We equip public service halls with kiosks and queue systems, and our customers want a friendlier welcome for their visitors.
We need a child-sized humanoid reception robot on wheels that answers questions and leads people to a counter.

1. We expect to take 100 a year. The maker would be a robotics firm with its own assembly, wiring and test benches, and the usual outside suppliers for machined, cast, moulded, printed and sheet parts, electronics and finishing.
2. It is at most 1,450 mm tall and 35 kg. With its arms hanging it passes a 700 mm gap and turns on the spot within an 800 mm circle.
3. It leads at 0.6 m/s or more, and crosses ramps of 1:12.
4. It finds its own way, avoids people and never drives off a step.
5. It answers to its name, speaks, and shows a menu to touch, centred 850 to 1,100 mm above the floor.
6. It nods, and turns its face 40 degrees each way. It raises either arm forward to 95 degrees from hanging, with 0.2 kg in the hand. A raised arm mustn't drop if power fails.
7. Children will tug at it. A pull of 100 N straight down on a hand must break nothing, an arm pushed aside must yield without harm to its drive, and no joint may trap a finger.
8. It stays upright when tilted 10 degrees any way.
9. It runs on 24 V, seven hours a charge. It charges from a lead, or by itself on our dock, whose two contacts are 52 mm apart and 34 mm above the floor.
10. Staff can stop all motion with one action, and it stays stopped until released. They can push the robot when it is off, and reach its main fuse without dismantling it.
11. It works indoors, to IP20.

**Design reasoning**

## What the hall asks of the machine

I plan for 30 kg, or 294 N. A 1:12 ramp then asks for 294 × 0.083 = 24 N of thrust, a small load. Balance, steps and children are harder. A tall figure on a small base needs its mass low, so the battery, hub motors and a steel chassis plate go into the shoes. I estimate the centre of mass at 385 mm.

## Six wheels that all stay on the floor

To turn within 800 mm, the driven axle must lie near the middle. Driven wheels under the heels, 125 mm behind centre, would swing the toes through a circle of about 840 mm. I put the axle 10 mm ahead of centre, with a castor under each toe and heel.

Rigidly mounted middle wheels would lose the floor at the foot of a ramp. With the castors trailing, their contacts are 325 mm apart, and a 1:12 change of slope leaves a gap of 167 × 158 / 325 / 12 = 6.8 mm. So each wheel hangs on a milled aluminium swing arm 120 mm long. Five degrees each way gives 10.5 mm of travel. A coil spring and the wheel's own weight press it down with about 70 N, which leaves the castors more than half the load.

The arm's pivot could sit at axle height, 70 mm up. Thrust would then change the wheel's load by 70/120 of itself. At 40 mm the share is one third, so the pivot goes there.

The wheels are bought 140 mm hub motors, rated at 2 N m. The ramp takes 24 × 0.07 / 2 = 0.84 N m each. Direct drive also lets staff push the robot when it is off, which a worm drive would prevent.

## Legs that carry a torso

A single central column would show between the legs. Instead, each leg hides a 30 × 30 × 1.5 steel tube with a welded flange at each end. The robot tips forward at no more than 294 × 0.22 = 65 N m, or about 33 N m a post. That is about 22 MPa, so it falls long before a post yields.

Above them, a 6 mm hip plate carries two folded steel side frames. An aluminium panel for the boards closes their front, and a steel neck plate their top.

## Arms that gesture and give way

Pointing needs only shoulder pitch and elbow bend. Splay and wrist turn are friction joints set by hand, which saves four motors.

With the arm level, the shoulder carries (0.45 × 0.12 + 0.3 × 0.32 + 0.2 × 0.42) × 9.81 = 2.3 N m, using estimated arm masses. A standard servo, which I load to about 1 N m continuously, loses here. A worm gear motor of 1.8 N m through a 32 to 60 tooth spur pair gives 3.4 N m; I count on 3. The worm should also hold the arm without power.

But a worm can't be pushed back, so the large gear sits between friction linings. A disc spring gives 750 N × 0.3 × 2 faces × 15 mm, about 7 N m, before it slips. The worm wheel then feels 7 × 32/60 = 3.7 N m.

The elbow needs (0.3 × 0.1 + 0.2 × 0.2) × 9.81 = 0.7 N m, and a standard servo does that. A milled bracket with a second bearing supports the far side of its horn.

A 100 N pull straight down, with the arm at its outer splay stop, loads the outer shoulder bearing with 100 × 197 / 36, about 550 N. A 20 × 32 × 7 bearing carries several times that at rest.

## A head that nods over a ball

The head tips about an axis 1,140 mm up. The collar below swells into a ball about that axis, so the gap stays at 1.5 mm through the nod. At 15 degrees the nod takes about 0.2 N m, and its servo is rated at 0.8. Yaw lifts nothing. Its servo stands beside the spindle and drives it through equal gears, which leaves a 14 mm bore for cables.

## Shells for a hundred a year

Eight large shells (leg halves, hips, chest and back) are moulded in ABS, 2.5 mm thick. They part at their widest line, with 1 degree of draft. The shoe cover and skirt are broad and open, so they are vacuum-formed and routed.

The head, arm and belt covers are small and full of angled bosses. They are sintered in PA12, then filled, sanded and painted, and need no moulds. Frames and links are laser-cut, and folded where needed. Shafts and housings are turned.

## Senses, power and leads

A lidar between the shoes serves navigation. A depth camera behind the screen's lower edge sees steps early, and drop sensors look at the floor 133 mm ahead of the trailing front castors. Infrared and ultrasonic sensors cover the near field. The 10.1 inch touch screen is centred at 965 mm; microphones sit in the crown and above the screen, and speakers in the chest.

The battery is 24 V, 15 Ah. Power climbs the right leg and data the left. Arm leads pass the 10 mm bores of the shoulder shafts. All have slack, so no slip rings are needed. One dock contact is plus and the other ground. The plus lies behind a diode on the chassis board, so that the bare contacts are dead off the dock.

## Building and opening it

The chassis is built first, then the posts. The shoe cover drops over the posts and the skirt closes from below. Legs, hip plate, torso and neck follow, then the shells, arms and head.

This makes the cover captive. A hatch between the heels reaches the fuse and the battery's plug, and the battery comes out downward once the skirt is off. The chassis board can't be changed without lifting off the torso and legs. I accept that.

## Check against the brief

1. **Volume:** the processes suit 100 a year; tooling is not costed.
2. **Size and mass:** met. It is about 1,327 mm tall and 630 mm wide at full splay, turns within about 640 mm, and weighs an estimated 30 kg. The shoes of point 8 put the toes' corners 264 mm out and 236 mm ahead of the axle, which makes the circle about 710 mm. With the brakes and the larger battery they must stay within the 5 kg left, which is to be checked.
3. **Speed and ramps:** met by calculation, at 0.84 of 2 N m and exactly the 0.6 m/s asked, where point 4 caps it (0.4 m/s down ramps). There is no holding brake, so it may cross a ramp but not be parked on one. Each driven wheel needs a spring-applied brake of 2 × 0.84 = 1.7 N m, to allow for wear and added mass, with a hand release for pushing. Its place at the hub motor has to be worked out.
4. **Way-finding and steps:** to be tested, as is avoiding people. The controller caps the speed at 0.6 m/s. From 0.73 m/s I estimate a stop in 120 mm at a grip of 0.6, inside the 133 mm, but 170 mm at 0.4, as on polished floors. The cap cuts the 170 mm to 170 × (0.6 / 0.73)² = 115 mm, and the depth camera slows the robot first. Down a 1:12 ramp, gravity takes 0.82 of that stop's 1.57 m/s², which makes it 0.6² / (2 × 0.75) = 0.24 m. The drop sensors alone then miss the step, so the controller must keep to 0.4 m/s down ramps, where the stop takes 0.11 m.
5. **Speech and menu:** the screen's height is met at 965 mm; hearing and being heard in a noisy hall are to be tested.
6. **Gestures:** the movements are met, with 45 degrees of yaw each way and 110 degrees at the shoulder, at 2.3 of 3 N m. Whether the worm holds its 2.3 × 32 / 60 = 1.2 N m without power, and whether the forearm sinks, are to be tested.
7. **Children:** by calculation the shoulder's bearings take the downward pull on a straight, hanging arm; the wrist's screw is to be tested. The side frame's 2 mm web, which gets 100 × 0.198 = 20 N m from the housing, has still to be worked out. The shoulder yields forward and back, but sideways only within its 9 degrees of splay, after which pins take the push. The elbow has no clutch, and its servo stalls at 3.2 / 0.2 = 16 N in the palm. With the elbow bent, a 100 N pull may strip its gears, so pull and yielding are both missed there. A clutch must slip at about 1.5 N m, twice the elbow's load, and its place beside the servo has to be worked out. The elbow's only encoder sits in the servo, so after a slip the controller must find the forearm's stop again. Finger safety is missed too, where the arms pass the screen, the chest and the legs. At the neck and the elbows I leave a finger 25 mm. With a neck 25 mm shorter, the chin would close to about 5 mm from the chest at full nod. As built it keeps 5 + 25 - 2 = 28 mm, even at the nod's hard stop 2 degrees further on. The elbow bends to 55 degrees. At 90 the rings above and below it would close to about 2 mm, where 2.5 N m at 30 mm is some 80 N. The 35 degrees less, at 45 mm from the axis, keep them 2 × 45 × sin 17.5° = 27 mm apart. The controller also limits the elbow to 1.2 N m and the nod to 0.8.
8. **Tilt:** missed. With the castors swung inward, 82 mm over 385 mm is 12 degrees, but the sprung wheels carry about 140 N, so the castors on the high side lift sooner. With 154 N on the castors that is at 154 × 82 / 294 = 43 mm, or 6 degrees; 100 N on a splayed hand does it too, and could topple it onto a child. Backward they keep 102 mm, which gives 8 degrees. As 294 × 385 × 0.176 / 154 = 130 mm would only just do, on a guessed height, the castors must keep 160 mm at the sides and behind, in wider and longer shoes.
9. **Charge:** 360 Wh / 48 W = 7.5 hours with a new pack. That is only 7% over, on an estimated mean load, so seven hours aren't shown. Seven hours take 93% of its charge, so an aged pack will fall short. It needs 20 Ah: aged to 80%, 480 × 0.8 / 7 = 55 W leaves 7 W for the brakes. At that load even a new 15 Ah pack lasts only 360 / 55 = 6.5 hours. Nothing is spare, so the mean load and the brakes' draw must be measured. The larger pack, 200 × 20 / 15 = 267 mm long, fits only once the castors stand further out. The contacts match the dock, 52 mm apart and 34 mm up, and a socket takes the lead; docking by itself is to be tested.
10. **Stopping and service:** a latching button on the back cuts arms and neck at once, brakes the wheels, then cuts all drives; to be tested, and missed on a ramp, where it rolls. Pushing by hand is met, as the direct drive has no brake yet. So is reaching the fuse, under a 44 × 110 mm hatch held by two screws.
11. **IP20:** missed underneath. The vent slots are 3.5 and 6 mm wide, but the castors' openings underneath, 104 mm across, let in the 12.5 mm test ball. Live parts behind them need covers of their own, which must be designed before release.

Tight places remain. Beside the screen, the microphone pod would come within about 2 mm of the right arm at the inner splay stop, so it sits above the screen. The arms still pass the screen's edges by about 17 mm, which could trap a finger. To leave 25 mm, the stop must go about 5 degrees outward. That also frees a thumb turned inward, which now passes the leg by about 16 mm. How the arm then keeps its sideways yield, and the robot its 700 mm gap, has to be worked out. In the armpit the stop isn't enough. There, 52 mm below the shoulder, the upper arm passes the chest by 166 - 39 + 5 - 123 = 9 mm, and 5 degrees add only about 5 mm. A guard for it has to be worked out too.

## Toppling, rolling and trapped fingers

The model that follows doesn't have the wheels' brakes, the wider and longer shoes with their castors and the 20 Ah battery, the elbow clutches, the splay stop further out, the guards in the armpits, or the covers over live parts. All of them hold up its release.

design.py (build123d, millimetres) builds the pieces and their assembly, and ends with product, the parts list, where each made piece names the folder of its shop programs. Its other words: bodies: what moves as one, the first standing still; joins: how the copies of a body hold; joints: a tree, each at 0 in the pose drawn; stops: copies that meet at the end of a range; couples: gears, screws, belts and cables; rolls: how it runs on the floor; springs: their two ends; cables: drawn only; order: each copy with the way it comes from, and how far; show: about six seconds of the product at work; along: threaded on before the wire is fixed; yearly: how many are made in a year; spec: the ratings, loads, sizes and flows of such a product; drives: what moves each axis; tools: tool points with their payload. Part 1 of 5:

FILE: design.py
"""Wheeled humanoid reception and guide robot. z is up, the face looks toward -y, the robot's left is +x."""

import math
from bisect import bisect
from functools import cache
from itertools import accumulate

from build123d import *


LEFT, RIGHT = 1, -1
HANDS = (LEFT, RIGHT)
WALL = 2.5  # of the shells
GAP, LAP, TONGUE, DRAFT = 0.4, 3, 1.45, 1  # between shells that lap; a moulded seam's tongue, its depth under the surface; draft in degrees
CLEAR = {3: 3.4, 4: 4.5, 5: 5.5, 6: 6.6}  # clearance holes
PILOT, LARGE_PILOT, BOSS, WELL = 2.4, 3.1, 7.5, 9  # for tapping screws of 2.9 and 3.9; the well takes any cover screw's head
STEEL, ALLOY = 2, 2.5  # sheet of the torso frame, and of the arm and neck links; each is bent at one thickness
CLINCH = {3: (4.2, 6.3, 1.5), 4: (5.4, 7.9, 2)}  # self-clinching nuts: hole, body and height
PRESS, BEARING_PRESS = 0.02, 0.01  # a seat is this much smaller than its pin, or than its bearing, which a shoulder also holds
SETTING = 1  # the length of the slots by which a pair of gears is set

RIM_Z, STRIP_H, STRIP_W, STRIP_FROM = 56, 4, 5, 38
COVER_WALL, SKIRT_WALL = 2.7, 2.6
# The cage of the shoe cover, from the valley between the shoes to the outer side; each line runs from toe to heel
SHOE_CAGE = [
    [(0, -242, 20), (0, -240, 66), (0, -224, 86), (0, -180, 92), (0, -132, 108), (0, -102, 121), (0, -82, 127), (0, -60, 131), (0, 0, 135), (0, 60, 130), (0, 95, 120), (0, 150, 100), (0, 184, 80), (0, 187, 20)],
    [(20, -244, 20), (20, -242, 66), (20, -225, 87), (20, -180, 93), (20, -132, 109), (20, -102, 122), (21, -82, 128), (22, -60, 132), (22, 0, 136), (22, 60, 131), (22, 95, 121), (21, 150, 101), (20, 184, 80), (20, 187, 20)],
    [(38, -253, 20), (38, -251, 68), (38, -231, 92), (37, -182, 100), (34, -131, 118), (31, -98, 148), (28, -84, 172), (27, -64, 175), (26, 0, 166), (27, 66, 153), (30, 97, 145), (34, 152, 120), (36, 186, 84), (37, 189, 20)],
    [(54, -264, 20), (54, -262, 70), (54, -240, 99), (52, -184, 109), (48, -130, 130), (42, -97, 167), (36, -86, 204), (32, -68, 204), (30, 0, 190), (32, 72, 175), (38, 100, 169), (46, 156, 137), (50, 189, 90), (52, 192, 20)],
    [(76, -272, 20), (76, -270, 72), (76, -247, 104), (74, -185, 114), (70, -130, 134), (62, -98, 170), (58, -88, 206), (55, -70, 204), (54, 0, 190), (55, 74, 175), (60, 102, 170), (68, 160, 143), (72, 192, 94), (74, 196, 20)],
    [(112, -275, 20), (112, -273, 72), (111, -249, 105), (110, -185, 115), (108, -130, 135), (105, -99, 170), (103, -89, 206), (103, -70, 204), (103, 0, 190), (103, 75, 175), (104, 103, 170), (106, 162, 144), (108, 193, 95), (108, 197, 20)],
    [(152, -268, 20), (151, -266, 72), (148, -243, 103), (150, -184, 113), (150, -130, 133), (150, -97, 169), (149, -87, 206), (149, -69, 204), (149, 0, 190), (148, 73, 175), (146, 100, 169), (143, 156, 142), (144, 186, 94), (145, 190, 20)],
    [(186, -246, 20), (185, -244, 70), (179, -226, 99), (181, -178, 109), (179, -126, 128), (175, -93, 164), (169, -80, 203), (171, -62, 203), (173, 0, 190), (169, 66, 174), (165, 92, 167), (165, 142, 137), (171, 167, 90), (173, 170, 20)],
    [(205, -208, 20), (204, -207, 62), (201, -196, 86), (200, -162, 98), (197, -118, 114), (192, -86, 140), (186, -68, 166), (185, -48, 170), (184, 0, 166), (183, 50, 155), (181, 76, 145), (182, 114, 120), (188, 134, 80), (190, 136, 20)],
    [(208, -160, 20), (207, -159, 48), (207, -152, 64), (206, -132, 76), (204, -102, 88), (202, -76, 102), (199, -56, 114), (197, -36, 118), (195, 0, 119), (194, 34, 113), (193, 54, 105), (193, 78, 90), (197, 90, 62), (198, 91, 20)],
    [(207, -108, 20), (207, -107, 34), (207, -103, 44), (206, -92, 51), (206, -76, 58), (205, -60, 63), (204, -46, 67), (204, -32, 69), (203, -10, 70), (202, 10, 68), (202, 24, 64), (201, 38, 55), (202, 44, 40), (202, 45, 20)],
    [(206, -62, 20), (206, -61, 23), (206, -59, 26), (206, -55, 29), (206, -49, 31), (206, -42, 33), (206, -35, 34), (206, -28, 35), (206, -20, 35), (206, -12, 34), (206, -6, 31), (206, -2, 28), (206, 0, 24), (206, 1, 20)],
]
LACE_X, LACE_L, LACE_W, LACE_Y = 108, 54, 6, (-112, -125, -138, -151)  # vent slots in each instep
SKIRT_Z = 20  # the inside of its floor
SKIRT_TUCK = [(SKIRT_Z + 36, 2.5), (SKIRT_Z + 24, 3.5), (SKIRT_Z + 14, 6), (SKIRT_Z + 7, 9), (SKIRT_Z + 2, 14), (SKIRT_Z, 21)]  # height, and how far its inside lies in from the cover's rim
SKIRT_PORTS = [(-232, 48), (-214, 28)]  # y of the small holes beside each toe, and the angle of each toward the front
SKIRT_PORT_D, SKIRT_PORT_Z = 6, 40
DROP_PORT, DROP_PORT_D, DROP_TURN, DROP_TILT = (160, -252, 32), 9, 15, 28  # under each toe a sensor looks at the floor 133 ahead of the castor
TOWER_Y, TOWER_D, SLIT_Z, SLIT_H, CAP_H = -150, 80, 156, 12, 9

# ---- Outer bodies as rows: z, x from, x to, y from, y to
LEG = [(158, 39, 166, -69, 69, 2.6), (204, 38, 166, -69, 69, 2.6), (280, 34, 163, -70, 72, 2.6), (342, 30, 159, -70, 71, 2.6), (356, 27, 160, -70, 73, 2.6), (405, 24, 157, -71, 72, 2.6), (466, 21, 155, -72, 73, 2.6), (480, 20, 153, -72, 72, 2.6), (530, 15, 153, -75, 75, 2.6), (575, 12, 152, -76, 76, 2.6), (602, 12, 149, -75, 75, 2.6), (628, 15, 141, -71, 71, 2.6)]
KNEE_PAD = [(352, 66, 116, -58, -10, 2.6), (355, 54, 128, -70, -5, 2.6), (364, 45, 137, -75, 0, 2.8), (385, 40, 141, -76, 0, 2.8), (440, 36, 142, -78, 0, 2.8), (480, 34, 141, -79, 0, 2.8), (494, 37, 137, -78, 0, 2.8), (501, 47, 127, -74, -5, 2.6), (504, 60, 114, -62, -10, 2.6)]
LEG_Z, LEG_TOP, LEG_END_DRAFT = 164, 620, 3  # both ends lie hidden; the mould shuts off on them
ANKLE_X, ANKLE_HOLE = 102, (131, 142, 52)  # the opening for each leg: its sizes and corner radius
HIP = [(600, -152, 152, -81, 81, 4.4), (640, -151, 151, -86, 87, 4.1), (690, -149, 149, -92, 94, 3.5), (735, -144, 144, -95, 94, 3.1), (759, -141, 141, -96, 92, 3), (795, -136, 136, -96, 90, 3)]
CHEST = [(750, -142, 142, -96, 92, 3), (795, -136, 136, -96, 90, 3), (866, -126, 126, -97, 91, 3.2), (925, -122, 122, -96, 93, 3.6), (985, -126, 126, -91, 91, 4), (1020, -128, 128, -82, 84, 4), (1034, -126, 126, -73, 76, 3.8), (1041, -113, 113, -66, 69, 3.3), (1047, -84, 84, -59, 61, 2.6), (1052, -56, 56, -53, 54, 2.1), (1059, -49, 49, -49, 49, 2), (1068, -48, 48, -48, 48, 2)]
HIP_Z, WAIST_Z, WAIST_GAP, CHEST_TOP = 611, 772, 1.2, 1059
CROTCH_Z, CROTCH_W = 639, 14
BELT = [(750, -142, 142, -96, 92, 3), (795, -136, 136, -96, 90, 3)]
BELT_H, BELT_T = 27, 2.4
BUCKLE_D, BUCKLE_Z, BUCKLE_Y, BUCKLE_T, BUTTON_D, BUTTON_HOLE = 77, 774, -107, 10, 46, 30
HEAD = [(1101, -26, 26, -52, 20, 2), (1106, -47, 47, -68, 42, 2.1), (1116, -64, 64, -78, 60, 2.2), (1139, -81, 81, -86, 79, 2.3), (1177, -90, 90, -90, 94, 2.4), (1222, -97, 97, -94, 98, 2.3), (1250, -95, 95, -93, 96, 2.2), (1275, -87, 87, -87, 89, 2.1), (1303, -66, 66, -67, 68, 2), (1318, -41, 41, -41, 42, 2), (1325, -10, 10, -10, 10, 2)]
BAND = Plane(Pos(0, 0, 1230) * Rot(-11.5, 0, 0))  # the headband's lower edge, which rises to the brow
BAND_H, BAND_OUT, BAND_SEAT = 34, 4, 16
HEAD_SEAM = -6
CROWN_RIB, RIB_W, RIB_H = Plane(Pos(0, -10, 1323) * Rot(57, 0, 0)), 5, 1.5  # the hoop over the crown, from temple to temple
EYE_X, EYE_Z, EYE_W, EYE_H, EYE_Y, EYE_TURN = 40, 1188, 28, 37, -81, 16
NOSE_Z, NOSE_OUT = 1163, 11
EAR_AT, EAR_D, EAR_H = (91, 21, 1199), 42, 8
NECK_D, COLLAR_Z = 88, (1052, 1122)
GUARD_R, GUARD_W, GUARD_RISE, GUARD_NOTCH, GUARD_GAP = 70, 89, 10, 52, 1.5  # under the head the collar swells to a ball about the nod axis, so that no gap opens for a finger
SCREEN_W, SCREEN_H, SCREEN_T, SCREEN_RIM = 237, 147, 14, 4.5
SCREEN = Pos(0, -127, 965) * Rot(90 - 6.5, 0, 0)  # the middle of the glass; z looks out
POD_W, POD_H, POD_T = 16, 44, 24
GRILLE_W, GRILLE_Z = 74, (863, 870, 877)
HIP_SONAR, KNEE_SONAR, SONAR_D, SONAR_DEEP = (80, -88, 694), (91, -75, 384), 18, 7

# ---- Arms. An arm's own frame has its origin in the shoulder ball, x outward and z up the link
SHOULDER_X, SHOULDER_Z = 166, 1002
SPLAY = {LEFT: 5.5, RIGHT: 12}  # of the link, as set by hand
SPLAY_MID, SPLAY_SWING = 10, 4.5  # the inner stop keeps the arm off the screen, and the thumb off the leg
SOCKET_R, SOCKET_X = 28.5, 145  # the chest's stub that reaches into the shoulder cap
CAP_SLOT_FROM = 6  # the cap's slot for that stub begins beyond its screw's boss
ELBOW_AT, ELBOW_R, ELBOW_BEND = (17, 0, -216), 41, 20
SHOULDER_CAP = [(-50, -38, 42, -39, 39, 2), (-30, -38, 39, -38, 38, 2), (0, -38, 38, -38, 38, 2), (13, -36, 36, -36, 36, 2), (24, -29, 29, -29, 29, 2), (33, -19, 19, -19, 19, 2), (38, -5, 5, -5, 5, 2)]
UPPER_ARM = [(-216, -22, 56, -32, 43, 2.1), (-192, -24, 58, -35, 43, 2.1), (-175, -26, 60, -37, 43, 2.1), (-115, -36, 56, -43, 44, 2.1), (-52, -39, 44, -41, 41, 2), (-14, -39, 39, -39, 39, 2)]
UPPER_RING = (-33, -11, 0, 19)  # height of its top on the axis, its tilts about y and x, and its width
ELBOW_RING = (-174, 0, -17.5, 18)
# A forearm's own frame has its origin in the elbow ball. Bent to the stop, its ring leaves a finger's room under the elbow ring
FOREARM = [(-222, -22, 12, -24, 24, 2), (-203, -32, 22, -31, 31, 2), (-176, -37, 27, -34, 34, 2.1), (-152, -38, 28, -34, 34, 2.1), (-130, -37, 28, -33, 33, 2.1), (-95, -34, 32, -32, 34, 2.1), (-55, -35, 38, -31, 39, 2.1), (-28, -37, 42, -30, 42, 2.1), (-6, -38, 43, -30, 43, 2.1)]
FOREARM_RING = (-30, -13, 9, 23)
CUFF = [(-46, -150), (-10, -165), (20, -207)]  # the arch of the cuff, from the inner side
PAD_AT, PAD_SIZE = (24, 0, -165), (58, 36, 9)  # the wrist pad's seat; its length, width and height
CUFF_HOLES, CUFF_HOLE_D = [(7, -165), (7, -173)], 2.5  # in the front of the cuff
WRIST_AT, WRIST_D, WRIST_H, WRIST_RANGE = (-6, 0, -142), 16, 8, (-43, 39)  # the thumb meets the cuff at each end
PALM = [(-80, -11, 7, -29, 29, 3), (-72, -13, 10, -31, 31, 3), (-55, -12, 12, -28, 28, 2.8), (-30, -12, 12, -22, 22, 2.5), (-12, -13, 13, -16, 16, 2.1), (0, -13, 13, -14, 14, 2)]
FINGERS = [(-22.5, 56), (-7.5, 61), (7.5, 57), (22, 45)]  # where each stands across the palm, and its length
FINGER_Z, FINGER_CURL = -72, 11
THUMB = [(-3, -12, -26, 9), (-13, -26, -46, 8.5), (-22, -33, -66, 7.5), (-28, -35, -84, 7)]  # points along it, and half its thickness

# ---- Castor, as sold
CASTOR_D = 50  # wheel diameter
CASTOR_W = 20  # tread width
CASTOR_H = 70  # total height, floor to plate top
CASTOR_PL = 60  # plate length
CASTOR_PW = 60  # plate width
CASTOR_PT = 2  # plate thickness
CASTOR_HX = 48  # bolt holes apart, along the plate's length
CASTOR_HY = 48  # bolt holes apart, along its width
CASTOR_HOLE = 6.2  # bolt hole
CASTOR_OFF = 23  # axle behind the swivel axis
CASTOR_HUB = 25  # hub length, between the fork's legs
CASTOR_AXLE = 6  # axle bolt
CASTOR_T = 2  # fork sheet thickness
CASTOR_RACE = 40  # diameter of the swivel bearing
CASTOR_RH = 8  # height of the swivel bearing

# ---- Shoulder motor, as sold
WORM_BOX_L = 58  # gearbox length
WORM_BOX_W = 40  # gearbox width
WORM_BOX_H = 33  # gearbox height
WORM_END = 18  # from the shaft to the gearbox's far end
WORM_MOTOR = 31.5  # motor diameter
WORM_MOTOR_L = 52  # motor length
WORM_SHAFT = 8  # output shaft's diameter
WORM_OUT = 15  # shaft beyond the mounting face
WORM_FLAT = 7  # shaft across its flat
WORM_FLAT_L = 12  # length of the flat
WORM_BACK = 0  # shaft beyond the other side (0 = one shaft end)
WORM_BOSS = 13  # diameter of the bush round the shaft
WORM_BOSS_H = 1  # height of that bush
WORM_HX = 48  # fixing holes, along the gearbox
WORM_HY = 30  # fixing holes, across
WORM_SCREW = 4  # fixing thread, metric coarse
WORM_DEEP = 6  # depth of the thread

# ---- Shoulder encoder, as sold
ENCODER_D = 40.74  # ring diameter over its magnetic rim
ENCODER_BORE = 15  # bore, H7
ENCODER_WIDE = 10  # width of the magnetic rim
ENCODER_HUB = 27  # hub diameter
ENCODER_TALL = 18  # ring height with its hub
ENCODER_SET = 4  # set screws, two at 90 degrees
ENCODER_VERNIER = 63  # poles on a second track, by which the reader knows its place in the turn; 0 if incremental
ENCODER_GAP = 0.2  # air gap as drawn
ENCODER_RL = 35  # reader length, along the rim
ENCODER_RH = 25  # reader depth, away from the ring
ENCODER_RT = 10  # reader thickness, along the shaft
ENCODER_RS = 28  # between the reader's two M3 screws
ENCODER_RX = 17  # from the reader's sensing face to its screws
ENCODER_CABLE = 4.5  # cable diameter

# ---- Emergency stop, as sold
ESTOP_D = 22  # threaded body in the hole
ESTOP_COLLAR = 29.5  # collar diameter
ESTOP_COLLAR_H = 11  # collar height
ESTOP_HEAD = 40  # mushroom head diameter
ESTOP_HEAD_H = 19  # head height
ESTOP_RISE = 39  # head's top above the panel, without a key
ESTOP_TRAVEL = 5  # travel to the latch
ESTOP_KEY_D = 0  # lock barrel in the head, 0 for twist release
ESTOP_PANEL = 2  # panel thickness that it is drawn for
ESTOP_MAX_PANEL = 5  # thickest panel
ESTOP_NUT = 29  # fixing ring diameter
ESTOP_NUT_H = 6  # fixing ring height
ESTOP_DEEP = 47  # depth behind the panel's front, without solder tabs
ESTOP_BLOCK_W = 10  # width of one contact block
ESTOP_BLOCK_L = 38  # length of the contact blocks
ESTOP_BLOCKS = 2  # contact blocks side by side
ESTOP_SCREW = 5.5  # head of a terminal screw, turned from behind (0: solder tabs)
ESTOP_TERM_W = 0  # solder tab's width (0: screw terminals)
ESTOP_TERM_T = 0  # solder tab's thickness
ESTOP_TERM_L = 0  # solder tab's length

# ---- Speaker, as sold
SPEAKER_W = 40  # frame's width, both ways
SPEAKER_DEEP = 18  # depth behind the flange
SPEAKER_CUT = 37  # cut-out
SPEAKER_PITCH = 33  # between the screw holes, both ways
SPEAKER_HOLE = 3.2  # screw hole
SPEAKER_TRAY = 8  # basket depth
SPEAKER_MAG = 30  # magnet diameter
SPEAKER_MAG_T = 6  # magnet thickness
SPEAKER_MAG_ID = 14  # magnet's hole
SPEAKER_PLATE = 2  # thickness of each steel plate at the magnet

# ---- Chassis
DECK_Z, DECK_T = CASTOR_H, 6
DECK_TOP = DECK_Z + DECK_T
DECK = [(0, -215), (45, -215), (68, -240), (150, -240), (184, -210), (184, -86), (129, -86), (129, -58), (106, -58), (106, 30), (129, 30), (129, 66), (180, 66), (180, 122), (150, 165), (0, 165)]  # its left half
CASTORS, CASTOR_SWING, CASTOR_ROOM = [(105, -200), (105, 125)], CASTOR_OFF + CASTOR_D / 2, 4
WHEEL_X, WHEEL_Y, WHEEL_D, WHEEL_W, AXLE_D, AXLE_FLATS = 155, -10, 140, 45, 16, 14
# Each wheel travels 10.5 each way, and the foot of a 1:12 ramp asks 6.8. The pivot lies low, so that thrust changes the wheel's load by only a third of itself
SWING_X, SWING_T, PIVOT_Y, PIVOT_Z, PIVOT_D, BUSH_D, SWING_RANGE = 118, 20, -130, 40, 8, 10, 5
CHEEK_T, FORK_GAP, FORK_R, FORK_FLOOR = 10, 22.2, 11, 15
CLAMP_PITCH, CLAMP_T, CLAMP_GAP = 30, 10, 0.5
HUB_LEAD_X, HUB_LEAD_Z, HUB_SLEEVE_D = 112, 54, 6  # the hub motor's lead leaves by the axle's lower flat, away from the chassis
SPRING_Y, SPRING_D, SPRING_WIRE, SPRING_FITTED, SPRING_FREE, SPRING_COILS = -72, 20, 2, 25, 42, 5
SHANK_T, STEM_D, STEM_HOLE, BUMP_D, DROOP_WASHER = 12, 10, 12.5, 15.5, (6.4, 18, 1.6)
SEAT_Z = DECK_Z - SPRING_FITTED  # the spring stands on the arm's shank, under the chassis
BUMP_Z = SEAT_Z + round((SPRING_Y + BUMP_D / 2 - PIVOT_Y) * math.tan(math.radians(SWING_RANGE)), 1)  # the shank meets the post's shoulder here,
DROOP_Z = SEAT_Z - SHANK_T - round((SPRING_Y + DROOP_WASHER[1] / 2 - PIVOT_Y) * math.tan(math.radians(SWING_RANGE)), 1)  # and its washer here
POST_X, POST, POST_WALL, POST_L, FLANGE, FLANGE_T, FLANGE_PITCH = 75, 30, 1.5, 578, 60, 4, 45
POST_Z = DECK_TOP + FLANGE_T
LEG_SCREWS, LEG_TIES, TIE_X, TIE_Y = (250, 420, 560), (215, 335, 580), 126, -48
BATTERY, BATTERY_Y, BATTERY_Z, TRAY_T, TRAY_X, TRAY_SCREWS = (150, 200, 42), -40, 24, 1.5, 87, (-125, -60, 48)
FOAM = (56, 170, 6)  # the tray squeezes it by a third
SKIRT_PILLARS = [(40, -190), (165, -112), (166, 84)]
COVER_SCREWS, BLOCK_W, BLOCK_H = [(172, -198), (171, 108)], 22, 16  # a block at each toe and heel
RANGER, RECEIVER, SENSOR_WALL, SENSOR_LIP, SENSOR_BACK = (8, 12), (5, 6), 1.8, 1.5, 11.5  # diameter and length of a range sensor, and of a dock receiver; the toes' sensors stand back from their ports
TOE_WEB = [(151, -234), (158, -241), (182, -221), (186, -206), (179, -204), (175, -218)]
TOE_FOOT, TOE_FOOT_T, TOE_SCREWS = [(140, -220), *TOE_WEB[:5], (163, -207)], 3, [(147, -222), (165, -213)]
CASE_AT, CASE, CASE_PITCH = (100, 120), (96, 72, 28), (106, 56)  # the navigation computer in the left heel, the wheel driver in the right
CHASSIS_BOARD, CHASSIS_BOARD_Y, BOARD_T, BOARD_INSET, BOARD_UP = (80, 160), -20, 1.6, 5, 8
STAND_D, STAND_FEET, LIDAR_D, LIDAR_H, LIDAR_PITCH = 70.8, [(0, -28), (28, 0), (-28, 0)], 66, 36, 36
LIDAR_Z = SLIT_Z + SLIT_H - LIDAR_H - 1
HATCH, HATCH_Y, HATCH_SCREW, HATCH_FOOT = (44, 110, 11), 80, (15, 120), (-13, 82)  # over the fuse and the battery's plug
BATTERY_WAY, CHARGER_WAY, TOE_WAY, MOTOR_WAY, TOWER_WAY = (0, 100), (0, 136), (165, -155), (98, 67), DECK_TOP + 26  # holes for cables
WAY_D, PLUG_WAY_D, GROMMET_WALL = 16, 25, 1.5  # the plugs of battery, charger and trunk leads (XT60, JST VH and XH) pass the larger grommet
TRUNK_D, POST_TIES, ARM_LEAD_D, FRAME_TIE, LINK_TIE, TIE_PITCH = 6, (330, 520), 3.5, 853, -85, 10  # cables, and the heights of their ties
DOCK_Y, DOCK_Z, DOCK_W, DOCK_X, DOCK_STUD, DOCK_OUT, DOCK_SCREW = 184, 34, 112, 26, 5, 12, (30, 158)  # the contacts stand out beyond socket and heels
HEEL_DROP, HEEL_RANGER, HEEL_RECEIVER = (48, 27), (38, 44), (14, 45)  # x and z of the sensors that look backward

# ---- Torso frame
HIP_PLATE, HIP_PLATE_Z, HIP_CABLE = (220, 92, 6), POST_Z + POST_L + FLANGE_T, (29, 27)
FRAME_X, FRAME_Y, FRAME_Z, FRAME_TOP, FRAME_LIP = 83, 52, HIP_PLATE_Z + HIP_PLATE[2], 1035, 25
FOOT_SCREW, TOP_SCREW, LIP_X, LIP_Z = (70, 34), (67, 34), 68, (698, 975)
HIP_BACK_Z, BACK_Z = (712, 745), (812, 950)
PANEL_W, PANEL_Y = 208, -FRAME_Y - ALLOY
HIP_FRONT_SCREWS, CHEST_SCREWS, BUCKLE_SCREW, BELT_SCREW = [(97, 708), (97, 752)], [(97, 812), (30, 962)], (26, 757), (20, 93.2, 765)
UPPER_BOARD, SERVO_BOARD_Z, COMPUTER_Z, PANEL_HOLES, PANEL_POST = (110, 80), 755, 875, (815, 940), 10
SPEAKER_AT, SPEAKER_FLANGE, STOP_AT, STOP_WALL, VESA = (23, -85, 870), 0.8, (0, 89, 880), 3, 75
BAFFLE, BAFFLE_SEAT = (96, 50, 10), 0.4  # foam between the speakers' rims and the grille
BACK_VENTS = (900, 908, 916, 924)
FLOOR_CAMERA, FLOOR_CAMERA_PITCH = Pos(0, -107, 896) * Rot(180 - 35, 0, 0), 36  # behind the screen's lower edge; it sees the floor from the toes to 1.3 m ahead
HOOD, DUCT_D, DUCT_Z, SONAR_LIP, BUCKLE_GRIP = (190, 116, 20), 3.6, -17.5, (15.2, 2), 3.5

# ---- Shoulder drive; places are x on the left side
MODULE, GEAR_W, SHOULDER_TEETH, PINION_TEETH, YAW_TEETH, BACKLASH = 1, 6, 60, 32, 40, 0.2
MOTOR_Z = SHOULDER_Z - MODULE * (SHOULDER_TEETH + PINION_TEETH) / 2
MOTOR_HOLES = [(WORM_END + (i * WORM_HX - WORM_BOX_L) / 2, j * WORM_HY / 2) for i in (-1, 1) for j in (-1, 1)]
B6801, B6804, B6805, F686 = (12, 14.9, 21, 5), (20, 23.8, 32, 7), (25, 28.8, 37, 7), (6, 8.2, 13, 5)  # bore, inner ring, outside, width
SHOULDER_HOUSING = dict(bearing=B6804, length=41, pilot=35, flange=54, body=50, bolts=45, pins=(20.75, 89))
NECK_HOUSING = dict(bearing=B6805, length=26, pilot=41, flange=60, body=60, bolts=51, pins=(25.5, 61))
HOUSING_PILOT, HOUSING_FLANGE = 2, 14
STOP_PIN, STOP_FINGER, SPLAY_PIN = (5, 20, 13), (5, 16, 9), (4, 10, 7)  # diameter, length, and how deep each is pressed in
SHAFT_X, SHAFT_BORE, ENCODER_SEAT, THREAD_X, GEAR_X = (32, 177), 10, (ENCODER_BORE, 51), (51, 63), 67  # the thread ends short of the clutch plates
HEAD_X, HEAD_NECK, HEAD_D, HEAD_FLATS = (125.5, 135, 147), 35, 38, 32  # where the shaft's neck, its head and the head's flats begin
CLUTCH_D, CLUTCH_FLATS, LINING_T, CLUTCH_SPRING_H, CLUTCH_NUT, CLUTCH_PITCH = 40, 16, 1.5, 1.8, (32, 6), 1  # the spring presses with 750 N, and the gear slips at 7 N m: 3.7 at the worm wheel, which bears about 7 for a moment
CLUTCH_HOLE = (B6804[0] + 0.1, CLUTCH_FLATS + 0.05)  # broached: the plates have half a degree of play on the flats
CLUTCH_X = GEAR_X + GEAR_W + LINING_T + STEEL  # where the clutch bears on its spacer
STOP_X, STOP_TURN = 129.5, 40  # the shaft's stop pin points this far behind the arm
PINION_X = FRAME_X - STEEL - B6801[3]  # the face of the plate whose bearing takes the pinion's side load off the motor
PINION_STEP, PINION_JOURNAL = (14, PINION_X - GEAR_X - GEAR_W), (B6801[0] - 0.01, 3.8)
PLATE_SPIGOT, PLATE_PILOT, PLATE_RELIEF = (25, STEEL - 0.1), WORM_BOSS + 0.02, (18, 0.4)  # the plate reaches through the frame, and centres on the gearbox's bush
READER_R, READER_POST = ENCODER_D / 2 + ENCODER_GAP + ENCODER_RX, 30
SPLAY_PIN_R, SPLAY_NOTCH, SPLAY_SCREW, SPLAY_DISCS, SPLAY_DISC_H = 11.5, 5.8, (8, 8, 11), 4, 1  # the screw's shoulder, its length, and its thread's
GEAR_BORE, PINION_BORE, YAW_BORE, HORN_BORE = B6804[0] + 0.05, WORM_SHAFT + 0.05, B6805[0] + 0.05, 6.5

# ---- Servo joints; heights are over the plate that holds the servo
SERVO_L, SERVO_W, SERVO_AXIS, SERVO_HOLES = 40.4, 20, 10.1, [(x, y) for x in (-34.85, 14.65) for y in (-5, 5)]
HORN_Z, HORN_D, HORN_PITCH, IDLER_Z, IDLER_W, IDLER_SCREWS = 17.5, 20, 14, 29, 20, [(-45, 0), (-61, 0)]
IDLER_OUTLINE = [(-67, 0), (-39, 0), (-39, 14), (-24, 14), (-24, IDLER_Z), (11, IDLER_Z), (11, IDLER_Z + 4), (-24, IDLER_Z + 4), (-67, 14)]
ELBOW_RANGE, OVERRUN = 55, 2  # each servo joint meets its bracket this far past its range
LINK_X, LINK_W, LINK_Z, LINK_EAR, LINK_WAY, LINK_T = 13, 38, (-236, -26), 15, -132, 4
ARM_SOCKET, ARM_PLUG, ARM_PLUG_IN, ARM_SOCKET_Z = (4, 10.6, 18), (2.6, 7.9, 14), 9, -71  # the elbow's lead parts under the shoulder cap; the plug passes the shaft's bore
SLEEVE_SCREWS, CAP_SCREW, BALL_SCREW, BALL_TIE = [(0, -75), (1, -150)], (-2, -22), (1, -214), (-8, -29)
FOREARM_X = LINK_X + HORN_Z - ELBOW_AT[0]
FOREARM_LINK = [(12, -4), (30.5, -24), (30.5, -42), (12, -110), (12, -156), (-12, -156), (-12, -110), (14, -45), (19.5, -30), (3, -12)]
FOREARM_HUB, FOREARM_SCREWS, FOREARM_GRIP, SLOT_ANGLES = 18, [(-6, -150), (6, -150)], 4, (55.5, -35.5)

# ---- Neck and head
NECK_PLATE, NECK_Z = (158, 96, 3), FRAME_TOP + 3
YAW_Y, YAW_POSTS, YAW_DROP = MODULE * YAW_TEETH, (-27, 45), 30
YAW_GEAR_Z, YAW_HUB = FRAME_TOP - YAW_DROP + HORN_Z, (36, 8.5)
SPINDLE_BORE, SPINDLE_FLANGE, SPINDLE_TOP, SPINDLE_SCREWS = 14, (44, 7), 1072.5, (20, 26)
NOD_X, NOD_Z, NOD_RANGE, COLLAR_SCREW, BRACKET_WAY = -20, 1140, 15, (4, 33), (-18, 88)
FACE_Y, FACE_SCREWS, HEAD_SCREWS = -45, [(x, z) for x in (10, 24) for z in (1228, 1244)], [(62, 1153), (66, 1223)]
BAND_TAB = (30, 84, -9)  # in the headband's frame
EYE_BOARD, EYE_BOARD_Z, EYE_PITCH = (24, 62), -14, 54
CAMERA, CAMERA_PITCH = Pos(0, -60, 1285) * Rot(65, 0, 0), 26
ARRAY_Z, ARRAY_R, ARRAY_PORT = 1311, 28, 3  # close under the crown: ports of 10 ring only above speech, at 8 kHz

# ---- Where each lead plugs into the boards
CHASSIS_PLUGS = {"battery": (0, 63.5), "charger": (22, 74), "wheel power": (-22, 58), "torso power": (-33, 38), "computer": (34, 5), "wheel data": (-34, -22), "torso data": (34, -18),
                 "left sonar": (34, -45), "right sonar": (-34, -45), "left toe": (20, -74), "right toe": (-20, -74), "left heel": (24, -4), "right heel": (-34, -2)}
CHARGER_PINS = {"socket": -4, "right": 0, "left": 4}  # JST VH: the socket's plus; ground, for the right dock contact and the socket's minus; the left dock contact, plus, behind a diode
SERVO_PLUGS = {"power": (32, -33), "data": (-33, -34), "power button": (-16, -35), "stop": (5, -35), "arms stop": (17.5, -33), "screen": (28, -6), "computer": (-3, 34), "left arm": (-36, 34), "right arm": (37, 34), "neck": (-21, 34), "head": (18, 34),
               "left motor": (-50, 21), "right motor": (50, 21), "left encoder": (-50, 2), "right encoder": (50, 2), "left sonar": (-50, -15), "right sonar": (50, -15)}
EYE_PLUG = (6.5, -18)

X, Y, Z = Vector(1, 0, 0), Vector(0, 1, 0), Vector(0, 0, 1)
UP = (Align.CENTER, Align.CENTER, Align.MIN)
CUT = Mode.SUBTRACT


# ================================================================ Helpers

def on(at, way, across=None):
    """The place at a point whose z looks that way."""
    return Plane(at, x_dir=across, z_dir=way).location


def paired(points):
    """Each point, and its twin on the other side."""
    return [(hand * p[0], *p[1:]) for hand in HANDS for p in points]


def grid(width, length, at=(0, 0)):
    return [(at[0] + i * width / 2, at[1] + j * length / 2) for i in (-1, 1) for j in (-1, 1)]


def polar(radius, *angles):
    return [(radius * math.cos(math.radians(a)), radius * math.sin(math.radians(a))) for a in angles]


def swung(points, angle):
    return [tuple(Vector(p).rotate(Axis.Z, angle))[:2] for p in points]


def rounds(places, d, low, high, mode=Mode.ADD):
    """Bosses or holes along the z of each place, from low to high."""
    with Locations(*[(p if isinstance(p, Location) else Pos(p)) * Pos(0, 0, low) for p in places]):
        Cylinder(d / 2, high - low, align=UP, mode=mode)


def along_y(points, y, way):
    return [on((x, y, z), way * Y) for x, z in points]


def block(x, y, z, mode=Mode.ADD, at=Pos()):
    with Locations(at * Pos(sum(x) / 2, sum(y) / 2, sum(z) / 2)):
        Box(abs(x[1] - x[0]), abs(y[1] - y[0]), abs(z[1] - z[0]), mode=mode)


def holes(points, d):
    with Locations(*points):
        Circle(d / 2, mode=CUT)


def setting_slots(points, d):
    """Along y."""
    with Locations(*points):
        SlotCenterToCenter(SETTING, d, rotation=90, mode=CUT)


def drilled(places, d, depth):
    """Blind holes into the faces at these places, each ending in the drill's point."""
    add([at * turned([(0, 0), (d / 2, 0), (d / 2, -depth), (0, -depth - 0.3 * d)]) for at in places], mode=CUT)


def pin_seats(places, pin):
    drilled(places, pin[0] - PRESS, pin[2] + 1)


def tapped(places, d, depth):
    """Blind threads, with the tap drill's hole four pitches deeper."""
    pitch = {3: 0.5, 4: 0.7, 5: 0.8, 6: 1}[d]
    drilled(places, d - pitch, depth + 4 * pitch)
    rounds(places, d, -depth, 0, CUT)


def turned(outline):
    """The solid of a half section (radius, z) about z."""
    return Solid.revolve(Face(Wire.make_polygon([(r, 0, z) for r, z in outline])), 360, Axis.Z)


def ring(bore, outside, height, edge=0):
    a, b = bore / 2, outside / 2
    return turned([(a + edge, 0), (b - edge, 0), (b, edge), (b, height - edge), (b - edge, height), (a + edge, height), (a, height - edge), (a, edge)] if edge else [(a, 0), (b, 0), (b, height), (a, height)])


def bend_frames(a, b, t, way):
    """For a square bend on the edge a to b, with the sheet on its right: the edge's frame and the flange's."""
    edge = Plane((*a, 0), x_dir=Vector(*b) - Vector(*a), z_dir=Z).location
    return edge, edge * (Pos(0, 2 * t, 2 * t) if way > 0 else Pos(0, t, -t)) * Rot(90 * way, 0, 0)


def folded(sheet, t, at):
    """The panels and bends of a sheet: (outline, [(edge from, edge to, up or down, the flange's sheet), ...])."""
    outline, flanges = sheet
    solids = [at * Solid.extrude(outline.face(), Z * t)]
    for a, b, way, flange in flanges:
        edge, frame = bend_frames(a, b, t, way)
        cut_face = Face(Wire.make_polygon([(0, 0, 0), (math.dist(a, b), 0, 0), (math.dist(a, b), 0, t), (0, 0, t)]))
        solids += [at * edge * Solid.revolve(cut_face, 90, Axis((0, 0, 2 * t if way > 0 else -t), X * way)), *folded(flange, t, at * frame)]
    return solids


def tab(length, height, points=(), d=0, corner=3):
    """A flange with round free corners and a row of holes."""
    with BuildSketch() as outline:
        Rectangle(length, height, align=(Align.MIN, Align.MIN))
        fillet(outline.vertices().group_by(Axis.Y)[-1], corner)
        if points:
            holes(points, d)
    return outline.sketch, []


def involute(teeth):
    """A spur gear of 20 degrees, with a tooth on +x."""
    pitch, angle = MODULE * teeth / 2, math.radians(20)
    base, root, tip = pitch * math.cos(angle), pitch - 1.25 * MODULE, pitch + MODULE
    roll = lambda r: math.tan(a := math.acos(min(base / r, 1))) - a
    half = lambda r: math.degrees((math.pi * MODULE / 2 - BACKLASH) / (2 * pitch) + roll(pitch) - roll(r))
    edges = []
    for k in range(teeth):
        turn = 360 * k / teeth
        rise, fall = ([polar(r, turn + side * half(r))[0] for r in (root, pitch, tip)[::-side]] for side in (-1, 1))
        edges += [Edge.make_three_point_arc(*rise), Edge.make_line(rise[-1], fall[0]), Edge.make_three_point_arc(*fall), Edge.make_line(fall[-1], polar(root, turn + 360 / teeth - half(root))[0])]
    return Solid.extrude(Face(Wire(edges)), Z * GEAR_W)


# ================================================================ Sculpted bodies

def even(rows, step):
    """Rows at even steps, on curves that pass through the given ones and never overshoot them."""
    runs = [math.hypot(b[0] - a[0], max(abs(v - u) for u, v in zip(a[1:5], b[1:5]))) for a, b in zip(rows, rows[1:])]
    rates = [[(v - u) / h for u, v in zip(a, b)] for a, b, h in zip(rows, rows[1:], runs)]
    slopes = [rates[0], *([2 * p * q / (p + q) if p * q > 0 else 0 for p, q in zip(a, b)] for a, b in zip(rates, rates[1:])), rates[-1]]
    ends, count, out = [0, *accumulate(runs)], max(round(sum(runs) / step), 3), []
    for i in range(count + 1):
        k = min(bisect(ends, ends[-1] * i / count), len(runs)) - 1
        t, h = (ends[-1] * i / count - ends[k]) / runs[k], runs[k]
        out.append([(1 + 2 * t) * (1 - t) ** 2 * a + t * (1 - t) ** 2 * h * p + t * t * (3 - 2 * t) * b + t * t * (t - 1) * h * q for a, b, p, q in zip(rows[k], rows[k + 1], slopes[k], slopes[k + 1])])
    return out


def spaced(points, shares):
    """Points at these shares of a polyline's length."""
    run = [0, *accumulate(math.dist(a, b) for a, b in zip(points, points[1:]))]
    spots = [(min(bisect(run, s * run[-1]), len(run) - 1) - 1, s * run[-1]) for s in shares]
    return [Vector(*(a + (b - a) * (s - run[i]) / (run[i + 1] - run[i]) for a, b in zip(points[i], points[i + 1]))) for i, s in spots]


def girth(row, count, relief=None, crowd=0.0, parted=False):
    """Points round one row, from the middle of its back. relief shifts them in y; crowd gathers them at the front.
    A parted body is widest at y = 0, and falls away from there for its mould."""
    z, x0, x1, y0, y1, n = row
    fine = []
    for k in range(361):
        s, c = math.sin(math.radians(k)), math.cos(math.radians(k))
        r = (abs(s) ** n + abs(c) ** n) ** (-1 / n) * (1 - 0.2 * parted * (c * max(1 - 2 * c * c, 0)) ** 2)
        x, y = (x0 + x1) / 2 - (x1 - x0) / 2 * r * s, r * c * (y1 if c > 0 else -y0) if parted else (y0 + y1) / 2 + (y1 - y0) / 2 * r * c
        fine.append((x, relief(x, y, z) if relief else y, z))
    return spaced(fine, [k / count + crowd * math.sin(math.tau * k / count) / math.tau for k in range(count)])


def sunk(grid, depth, closed):
    """The grid of points moved into its surface by depth."""
    near = lambda line, k, wrap: line[(k + 1) % len(line)] - line[k - 1] if wrap else line[min(k + 1, len(line) - 1)] - line[max(k - 1, 0)]
    columns = list(zip(*grid))
    return [[p - near(line, j, closed).cross(near(columns[j], i, False)).normalized() * depth for j, p in enumerate(line)] for i, line in enumerate(grid)]


def hoop(points):
    return Wire([Edge.make_spline(points, periodic=True, parameters=list(range(len(points) + 1)))])


def skin(rows, depth=0.0, step=14, count=28, **words):
    """The smooth solid through the rows, or the one that lies depth inside it (outside, if negative)."""
    grid = sunk([girth(row, count, **words) for row in even(rows, step)], depth, True)
    for k in (0, -1):
        level = sum(p.Z for p in grid[k]) / count
        grid[k] = [Vector(p.X, p.Y, level) for p in grid[k]]
    return Solid.make_loft([hoop(line) for line in grid])


def faired(cage, steps):
    """Points on the cubic B-spline of a cage."""
    cage = [cage[0] * 2 - cage[1], *cage, cage[-1] * 2 - cage[-2]]
    blend = lambda a, b, c, d, t: (a * (1 - t) ** 3 + b * (3 * t**3 - 6 * t * t + 4) + c * (-3 * t**3 + 3 * t * t + 3 * t + 1) + d * t**3) / 6
    return [blend(*cage[k:k + 4], i / steps) for k in range(len(cage) - 3) for i in range(steps)] + [cage[-2]]


@cache
def shoe_grid():
    cage = [[Vector(-x, y, z) for x, y, z in line] for line in SHOE_CAGE[:0:-1]] + [[Vector(p) for p in line] for line in SHOE_CAGE]
    return [list(line) for line in zip(*(faired(list(column), 3) for column in zip(*(faired(line, 3) for line in cage))))]


@cache
def shoe_body(depth=0.0):
    """Both shoes as one solid, which runs on below the rim."""
    grid, floor = sunk(shoe_grid(), -depth, False), SHOE_CAGE[0][0][2]
    for k in (0, -1):
        grid[k] = [Vector(grid[k][0].X, p.Y, p.Z) for p in grid[k]]
    arches = [[Vector(p.X, p.Y, floor) if j in (0, len(line) - 1) else p for j, p in enumerate(line)] for line in grid]
    return Solid.make_loft([Wire([Edge.make_spline(line, parameters=list(range(len(line)))), Edge.make_line(line[-1], line[0])]) for line in arches])


@cache
def sole_line(inset, count=72):
    """Points round the cover's rim, inset from it, from the middle of the heel."""
    rim = [a + (b - a) * ((RIM_Z - a.Z) / (b.Z - a.Z)) for line in (*shoe_grid(), *zip(*shoe_grid())) for a, b in zip(line, line[1:]) if (a.Z > RIM_Z) != (b.Z > RIM_Z)]
    fine = sorted((p for p in rim if p.X > 0), key=lambda p: -math.atan2(p.Y, p.X))
    half = spaced([(0, fine[0].Y, 0), *((p.X, p.Y, 0) for p in fine), (0, fine[-1].Y, 0)], [2 * k / count for k in range(count // 2 + 1)])
    line = [Vector(-p.X, p.Y) for p in half[:-1]] + half[:0:-1]
    return [p + Vector(0, 0, 1).cross(line[(k + 1) % count] - line[k - 1]).normalized() * inset for k, p in enumerate(line)]


def bell(*ratios):
    return math.exp(-sum(r * r for r in ratios))


def crotch(x, y, z):
    """The hips part into two legs, with a soft crease that fades out below the belt."""
    rise = min(max((z - CROTCH_Z + 14) / 85, 0), 1)
    return y * (1 - 0.62 * (1 - rise) ** 3 * math.exp(-math.hypot(x, 7) / 17 + 7 / 17))


def features(x, y, z):
    """The nose, the hollows of the eyes, and the cheeks."""
    nose = NOSE_OUT * bell(x / (11 - 4 * min(max((z - NOSE_Z) / 25, 0), 1)), (z - NOSE_Z) / (26 if z > NOSE_Z else 8))
    hollow = 4 * bell((abs(x) - EYE_X + 4) / 22, (z - EYE_Z) / 24)
    cheek = 2.5 * bell((abs(x) - EYE_X) / 24, (z - NOSE_Z + 10) / 16)
    return y - (nose + cheek - hollow) * (y < 0)


@cache
def leg_body(depth=0.0):
    return skin(LEG, depth, step=12, count=32, parted=True)


@cache
def knee_body(depth=0.0):
    return skin(KNEE_PAD, depth, step=6)


@cache
def hip_body(depth=0.0):
    return skin(HIP, depth, step=12, count=88, relief=crotch, parted=True)


@cache
def chest_body(depth=0.0):
    return skin(CHEST, depth, step=8, count=48, parted=True)


@cache
def head_body(depth=0.0):
    return skin(HEAD, depth, step=6, count=64, relief=features, crowd=0.55)


@cache
def scalp_body(depth=0.0):
    return skin(HEAD[3:], depth, step=9, count=32)


@cache
def upper_arm_body(depth=0.0):
    return skin(UPPER_ARM, depth, step=20, count=20)


@cache
def forearm_body(depth=0.0):
    return skin(FOREARM, depth, step=16, count=20)


@cache
def belt_body(depth=0.0):
    return skin(BELT, depth, step=12, count=48, parted=True)


@cache
def skirt_body(depth=0.0):
    """The room inside the skirt, or the solid that lies depth inside it."""
    tuck = faired([Vector(inset, 0, z) for z, inset in SKIRT_TUCK[::-1]], 2)
    slopes = [(tuck[min(k + 1, len(tuck) - 1)] - tuck[max(k - 1, 0)]).normalized() for k in range(len(tuck))]
    slopes[0] = Vector(-1, 0, 0)
    return Solid.make_loft([hoop([p + Vector(0, 0, at.Z - depth * way.X) for p in sole_line(at.X + depth * way.Z)]) for at, way in zip(tuck, slopes)])


def digit(path):
    """A finger or thumb through points, each with half its thickness."""
    return Solid.make_loft([hoop(girth((z, x - r, x + r, y - min(r, 7), y + min(r, 7), 2.8), 12)) for x, y, z, r in path])


def slab(body, plane, low=None, high=None):
    """What lies between two heights over the plane."""
    body = body if low is None else body.split(plane.offset(low), Keep.TOP)
    return body if high is None else body.split(plane.offset(high), Keep.BOTTOM)


def lip(body, plane, length=4):
    """A tongue that stands on a shell's edge at the plane and laps inside the next shell."""
    return slab(body(WALL - 1), plane, -length, 0).fuse(slab(body(WALL + GAP), plane, 0, length)).cut(slab(body(WALL + 2), plane, -length - 1, length + 1))


# ================================================================ Shoes

@cache
def make_shoe_cover():
    with BuildPart() as cover:
        add(slab(shoe_body(), Plane.XY, RIM_Z))
        add(shoe_body(COVER_WALL), mode=CUT)
        for outlines, low in shoe_openings().values():
            add([Solid.extrude(Pos(0, 0, low) * outline, Z * 150) for outline in outlines], mode=CUT)
    return cover.part


def shoe_openings():
    """The cover's openings of each kind, and the height to which they are routed."""
    with BuildSketch() as ankles:
        with Locations(*paired([(ANKLE_X, 0)])):
            RectangleRounded(*ANKLE_HOLE)
    with BuildSketch() as tower:
        with Locations((0, TOWER_Y)):
            Circle(TOWER_D / 2 + 1)
    with BuildSketch() as laces:
        with Locations(*paired([(LACE_X, y) for y in LACE_Y])):
            SlotOverall(LACE_L, LACE_W)
    return {"opening for a leg": (ankles.faces(), 152), "opening for the lidar": (tower.faces(), 84), "opening for the fuse hatch": ([hatch_outline()], 98), "vent slot": (laces.faces(), 112)}


def hatch_outline(inset=0):
    with BuildSketch() as outline:
        with Locations((0, HATCH_Y)):
            RectangleRounded(HATCH[0] - 2 * inset, HATCH[1] - 2 * inset, HATCH[2] - inset)
    return outline.face()


HATCH_SEATS = [Pos(x, y, DECK_TOP) for x, y in paired([HATCH_SCREW])]


def make_fuse_hatch():
    """Flush in the valley between the heels, on three legs."""
    with BuildPart() as hatch:
        add(Solid.extrude(Pos(0, 0, DECK_TOP) * hatch_outline(0.5), Z * 120))
        add(shoe_body(), mode=Mode.INTERSECT)
        with BuildPart(mode=CUT):
            add(shoe_body(COVER_WALL + 0.1))
            rounds(HATCH_SEATS, 11, 0, 80, CUT)
            rounds([(*HATCH_FOOT, DECK_TOP)], 8, 0, 80, CUT)
        screw_wells(HATCH_SEATS, CLEAR[3], well=7)
    return hatch.part


def skirt_openings():
    """Ways through the skirt's floor for wheels and castors."""
    with BuildSketch() as openings:
        with Locations(*paired(CASTORS)):
            Circle(CASTOR_SWING + CASTOR_ROOM)
        with Locations(*paired([(WHEEL_X, WHEEL_Y)])):
            RectangleRounded(WHEEL_W + 6, WHEEL_D - 10, 8)
    return openings.faces()


def dock_notch():
    with BuildSketch() as notch:
        with Locations((0, DOCK_Y)):
            RectangleRounded(DOCK_W + 2, 60, 8)
    return notch.face()


def skirt_ports():
    """The place of each small hole beside the toes; z looks out."""
    nearest = lambda y: min((p for p in sole_line(0, 288) if p.X > 120), key=lambda p: abs(p.Y - y))
    return [on((hand * round(nearest(y).X), y, SKIRT_PORT_Z), (hand * math.cos(math.radians(turn)), -math.sin(math.radians(turn)), 0)) for hand in HANDS for y, turn in SKIRT_PORTS]


DROP_PORTS = [Pos(hand * DROP_PORT[0], *DROP_PORT[1:]) * Rot(0, 0, hand * DROP_TURN) * Rot(90 + DROP_TILT, 0, 0) for hand in HANDS]


@cache
def make_skirt():
    with BuildPart() as skirt:
        add(slab(skirt_body(-SKIRT_WALL), Plane.XY, None, RIM_Z - STRIP_H))
        add(skirt_body(), mode=CUT)
        extrude([*skirt_openings(), dock_notch()], RIM_Z, dir=Z, mode=CUT)
        rounds(paired(SKIRT_PILLARS), CLEAR[4], 0, SKIRT_Z + 1, CUT)
        rounds(skirt_ports(), SKIRT_PORT_D, -12, 5, CUT)
        rounds(DROP_PORTS, DROP_PORT_D, -12, 8, CUT)
    return skirt.part


@cache
def make_bumper_strip():
    with BuildPart() as strip:
        with BuildSketch():
            add(Face(hoop(sole_line(-0.8)), [hoop(sole_line(STRIP_W))]))
            split(bisect_by=Plane.YZ.offset(STRIP_FROM))
        extrude(amount=STRIP_H, dir=Z)
    return strip.part


def cover_block(x, y):
    """Glued inside the cover, for a screw from below."""
    with BuildPart() as piece:
        block((x - 10, x + 50), (y - BLOCK_W / 2, y + BLOCK_W / 2), (DECK_TOP, DECK_TOP + BLOCK_H))
        add(shoe_body(COVER_WALL + 0.1), mode=Mode.INTERSECT)
        rounds([(x, y, DECK_TOP)], PILOT, 0, 9, CUT)
    return piece.part


@cache
def make_left_toe_block():
    return cover_block(*COVER_SCREWS[0])


def make_right_toe_block():
    return mirror(make_left_toe_block(), Plane.YZ)


@cache
def make_left_heel_block():
    return cover_block(*COVER_SCREWS[1])


def make_right_heel_block():
    return mirror(make_left_heel_block(), Plane.YZ)


TOWER_SEATS = [on((x, y, DECK_TOP + 7), (x, y, 0)) for x, y in polar(STAND_D / 2, 45, 225)]
TOWER_GRIP = 2

def make_lidar_stand():
    with BuildPart() as stand:
        rounds([(0, 0, 0)], STAND_D, DECK_TOP, LIDAR_Z)
        rounds([(0, 0, 0)], STAND_D - 2 * WALL, DECK_TOP, LIDAR_Z - 3, CUT)
        rounds(STAND_FEET, 12, DECK_TOP, DECK_TOP + 12)
        rounds(TOWER_SEATS, 8, -11, 0)
        rounds(STAND_FEET, PILOT, DECK_TOP, DECK_TOP + 9, CUT)
        rounds(TOWER_SEATS, PILOT, -9, 0, CUT)
        rounds(polar(LIDAR_PITCH / 2, 0, 90, 180, 270), CLEAR[3], LIDAR_Z - 3, LIDAR_Z, CUT)
        rounds([(0, 0, 0)], WAY_D, LIDAR_Z - 3, LIDAR_Z, CUT)
        rounds([on((0, 0, TOWER_WAY), Y)], 14, 0, STAND_D, CUT)  # the lidar's cable
    return stand.part


def make_lidar_tower():
    eaves = SLIT_Z + SLIT_H
    with BuildPart() as tower:
        rounds([(0, 0, 0)], TOWER_D, DECK_TOP, eaves + CAP_H)
        fillet(tower.edges().sort_by(Axis.Z)[-1], CAP_H - 3)
        rounds([(0, 0, 0)], STAND_D + 0.5, DECK_TOP, eaves, CUT)
        rounds([(0, 0, 0)], TOWER_D - 2 * WALL, DECK_TOP + 16, eaves, CUT)
        rounds([(0, 0, 0)], TOWER_D - 12, eaves, eaves + CAP_H - WALL, CUT)
        block((-TOWER_D, TOWER_D), (-TOWER_D, 0.35 * TOWER_D), (SLIT_Z, eaves), CUT)  # the slit; the back stays, to carry the cap
        block((-4, 4), (0, TOWER_D), (DECK_TOP, TOWER_WAY + 4), CUT)  # slips over the lidar's cable
        screw_wells(TOWER_SEATS, CLEAR[3], TOWER_GRIP, 7)
    return tower.part


def sensor_barrels(places, size):
    rounds(places, size[0] + 2 * SENSOR_WALL, -size[1], SENSOR_LIP)


def sensor_seats(places, size):
    """Each sensor is glued in from behind, against a lip."""
    rounds(places, size[0] + 0.2, -2 * size[1], 0, CUT)
    rounds(places, 0.75 * size[0], 0, size[1], CUT)


TOE_RANGERS, TOE_DROPS = ([at * Pos(0, 0, -SENSOR_BACK) for at in ports] for ports in (skirt_ports(), DROP_PORTS))
HEEL_RANGERS, HEEL_RECEIVERS = (along_y(paired([at]), DOCK_Y - SENSOR_LIP, 1) for at in (HEEL_RANGER, HEEL_RECEIVER))
HEEL_DROPS = [Pos(x, DOCK_Y - 3 * SENSOR_LIP, z) * Rot(-90 - DROP_TILT, 0, 0) for x, z in paired([HEEL_DROP])]


@cache
def make_left_toe_pod():
    """Hangs under the chassis, and holds three sensors behind the skirt's ports."""
    with BuildPart() as pod:
        for outline, low in ((TOE_FOOT, DECK_Z - TOE_FOOT_T), (TOE_WEB, SKIRT_PORT_Z)):
            with BuildSketch(Plane.XY.offset(low)):
                Polygon(*outline, align=None)
            extrude(amount=DECK_Z - low)
        sensor_barrels([*TOE_RANGERS[:2], TOE_DROPS[0]], RANGER)
        sensor_seats([*TOE_RANGERS[:2], TOE_DROPS[0]], RANGER)
        rounds(TOE_SCREWS, CLEAR[3], DECK_Z - TOE_FOOT_T, DECK_Z, CUT)
    return pod.part


def make_right_toe_pod():
    return mirror(make_left_toe_pod(), Plane.YZ)


def make_charging_block():
    low, high, wall = SKIRT_Z - 2, RIM_Z - STRIP_H, 3
    with BuildPart() as piece:
        block((-DOCK_W / 2, DOCK_W / 2), (DOCK_SCREW[1] + 2, DOCK_Y), (low, high))
        fillet(piece.edges().filter_by(Axis.Y), 3)
        block((wall - DOCK_W / 2, DOCK_W / 2 - wall), (0, DOCK_Y - wall), (low + wall, high - wall), CUT)
        rounds(paired([DOCK_SCREW]), 11, high - wall, DECK_Z)
        rounds(paired([DOCK_SCREW]), PILOT, DECK_Z - 12, DECK_Z, CUT)
        rounds(along_y(paired([(DOCK_X, DOCK_Z)]), DOCK_Y, 1), CLEAR[5], -wall, 0, CUT)
        rounds(along_y([(0, DOCK_Z)], DOCK_Y, 1), 16.3, -wall, 0, CUT)
        for places, size in ((HEEL_RANGERS + HEEL_DROPS, RANGER), (HEEL_RECEIVERS, RECEIVER)):
            sensor_barrels(places, size)
            sensor_seats(places, size)
    return piece.part


# ================================================================ Moulded shells. side is -1 for a front and 1 for a back

FRONT, BACK, LEAN = Plane((0, -GAP / 2, 0), z_dir=Y), Plane((0, GAP / 2, 0), z_dir=Y), math.tan(math.radians(DRAFT))


def cones(places, d, low, high, mode=Mode.ADD):
    """Bosses or wells with draft, d across at each place and wider along its z."""
    with Locations(*[at * Pos(0, 0, low) for at in places]):
        Cone(d / 2 + low * LEAN, d / 2 + high * LEAN, high - low, align=UP, mode=mode)


def standing_bosses(places, pilot, length=60):
    """In a shell's room: leaves bosses for tapping screws, cored down to the wall."""
    with BuildPart() as bosses:
        cones(places, pilot + 4, 0, length)
        with Locations(*places):
            Cone(0.53 * pilot, 0.53 * pilot - 0.55 * length * LEAN, length, align=UP, mode=CUT)
    add(bosses.part, mode=CUT)


def standing_wells(places, length=135):
    cones(places, WELL + 4, 0, length, CUT)


def open_wells(places, length=135):
    rounds(places, CLEAR[4], 0, 3, CUT)
    cones(places, WELL, 3, length, CUT)


def lapped(body, side, low, high):
    """Keeps one half. The front has a tongue along the seam, short of both ends, and the back a recess for it."""
    split(bisect_by=BACK if side > 0 else FRONT, keep=Keep.TOP if side > 0 else Keep.BOTTOM)
    if side > 0:
        add(slab(body(TONGUE - GAP), BACK, -1, LAP), mode=CUT)
    else:
        add(slab(slab(body(TONGUE), FRONT, -1, LAP), Plane.XY, low + 2, high - 2))


def trimmed(side, low, high, draft=DRAFT):
    """Cuts off both ends, with draft. A steeper draft begins beyond the gates beside the seam."""
    for angle, rise in {draft: 0.15, DRAFT: 0}.items():
        lean = side * math.tan(math.radians(angle))
        split(bisect_by=Plane((0, 0, low - rise), z_dir=(0, -lean, 1)))
        split(bisect_by=Plane((0, 0, high + rise), z_dir=(0, lean, 1)), keep=Keep.BOTTOM)


def screw_wells(places, d, floor=3, well=WELL):
    rounds(places, d, 0, floor, CUT)
    rounds(places, well, floor, 100, CUT)


def sonar_sockets(places):
    """The sensor's sleeve snaps over the lip at the bottom."""
    cones(places, SONAR_D, SONAR_LIP[1] - SONAR_DEEP, 10, CUT)
    cones(places, SONAR_LIP[0], -SONAR_DEEP, 0, CUT)


KNEE_SOCKET, HIP_SOCKETS = [on(KNEE_SONAR, -Y)], [on(at, -Y) for at in paired([HIP_SONAR])]
LEG_SEATS = along_y([(POST_X, z) for z in LEG_SCREWS], POST / 2, 1)
TIE_BOSSES, TIE_SEATS = (along_y([(TIE_X, z) for z in LEG_TIES], TIE_Y, side) for side in (-1, 1))


@cache
def make_left_leg_front():
    with BuildPart() as shell:
        add([leg_body(), knee_body()])
        lapped(leg_body, -1, LEG_Z, LEG_TOP)
        with BuildPart(mode=CUT):
            add([leg_body(WALL), knee_body(WALL)])
            standing_bosses(TIE_BOSSES, LARGE_PILOT)
            cones(KNEE_SOCKET, SONAR_D + 4, -SONAR_DEEP, 10, CUT)
        sonar_sockets(KNEE_SOCKET)
        trimmed(-1, LEG_Z, LEG_TOP, LEG_END_DRAFT)
    return shell.part


def make_right_leg_front():
    return mirror(make_left_leg_front(), Plane.YZ)
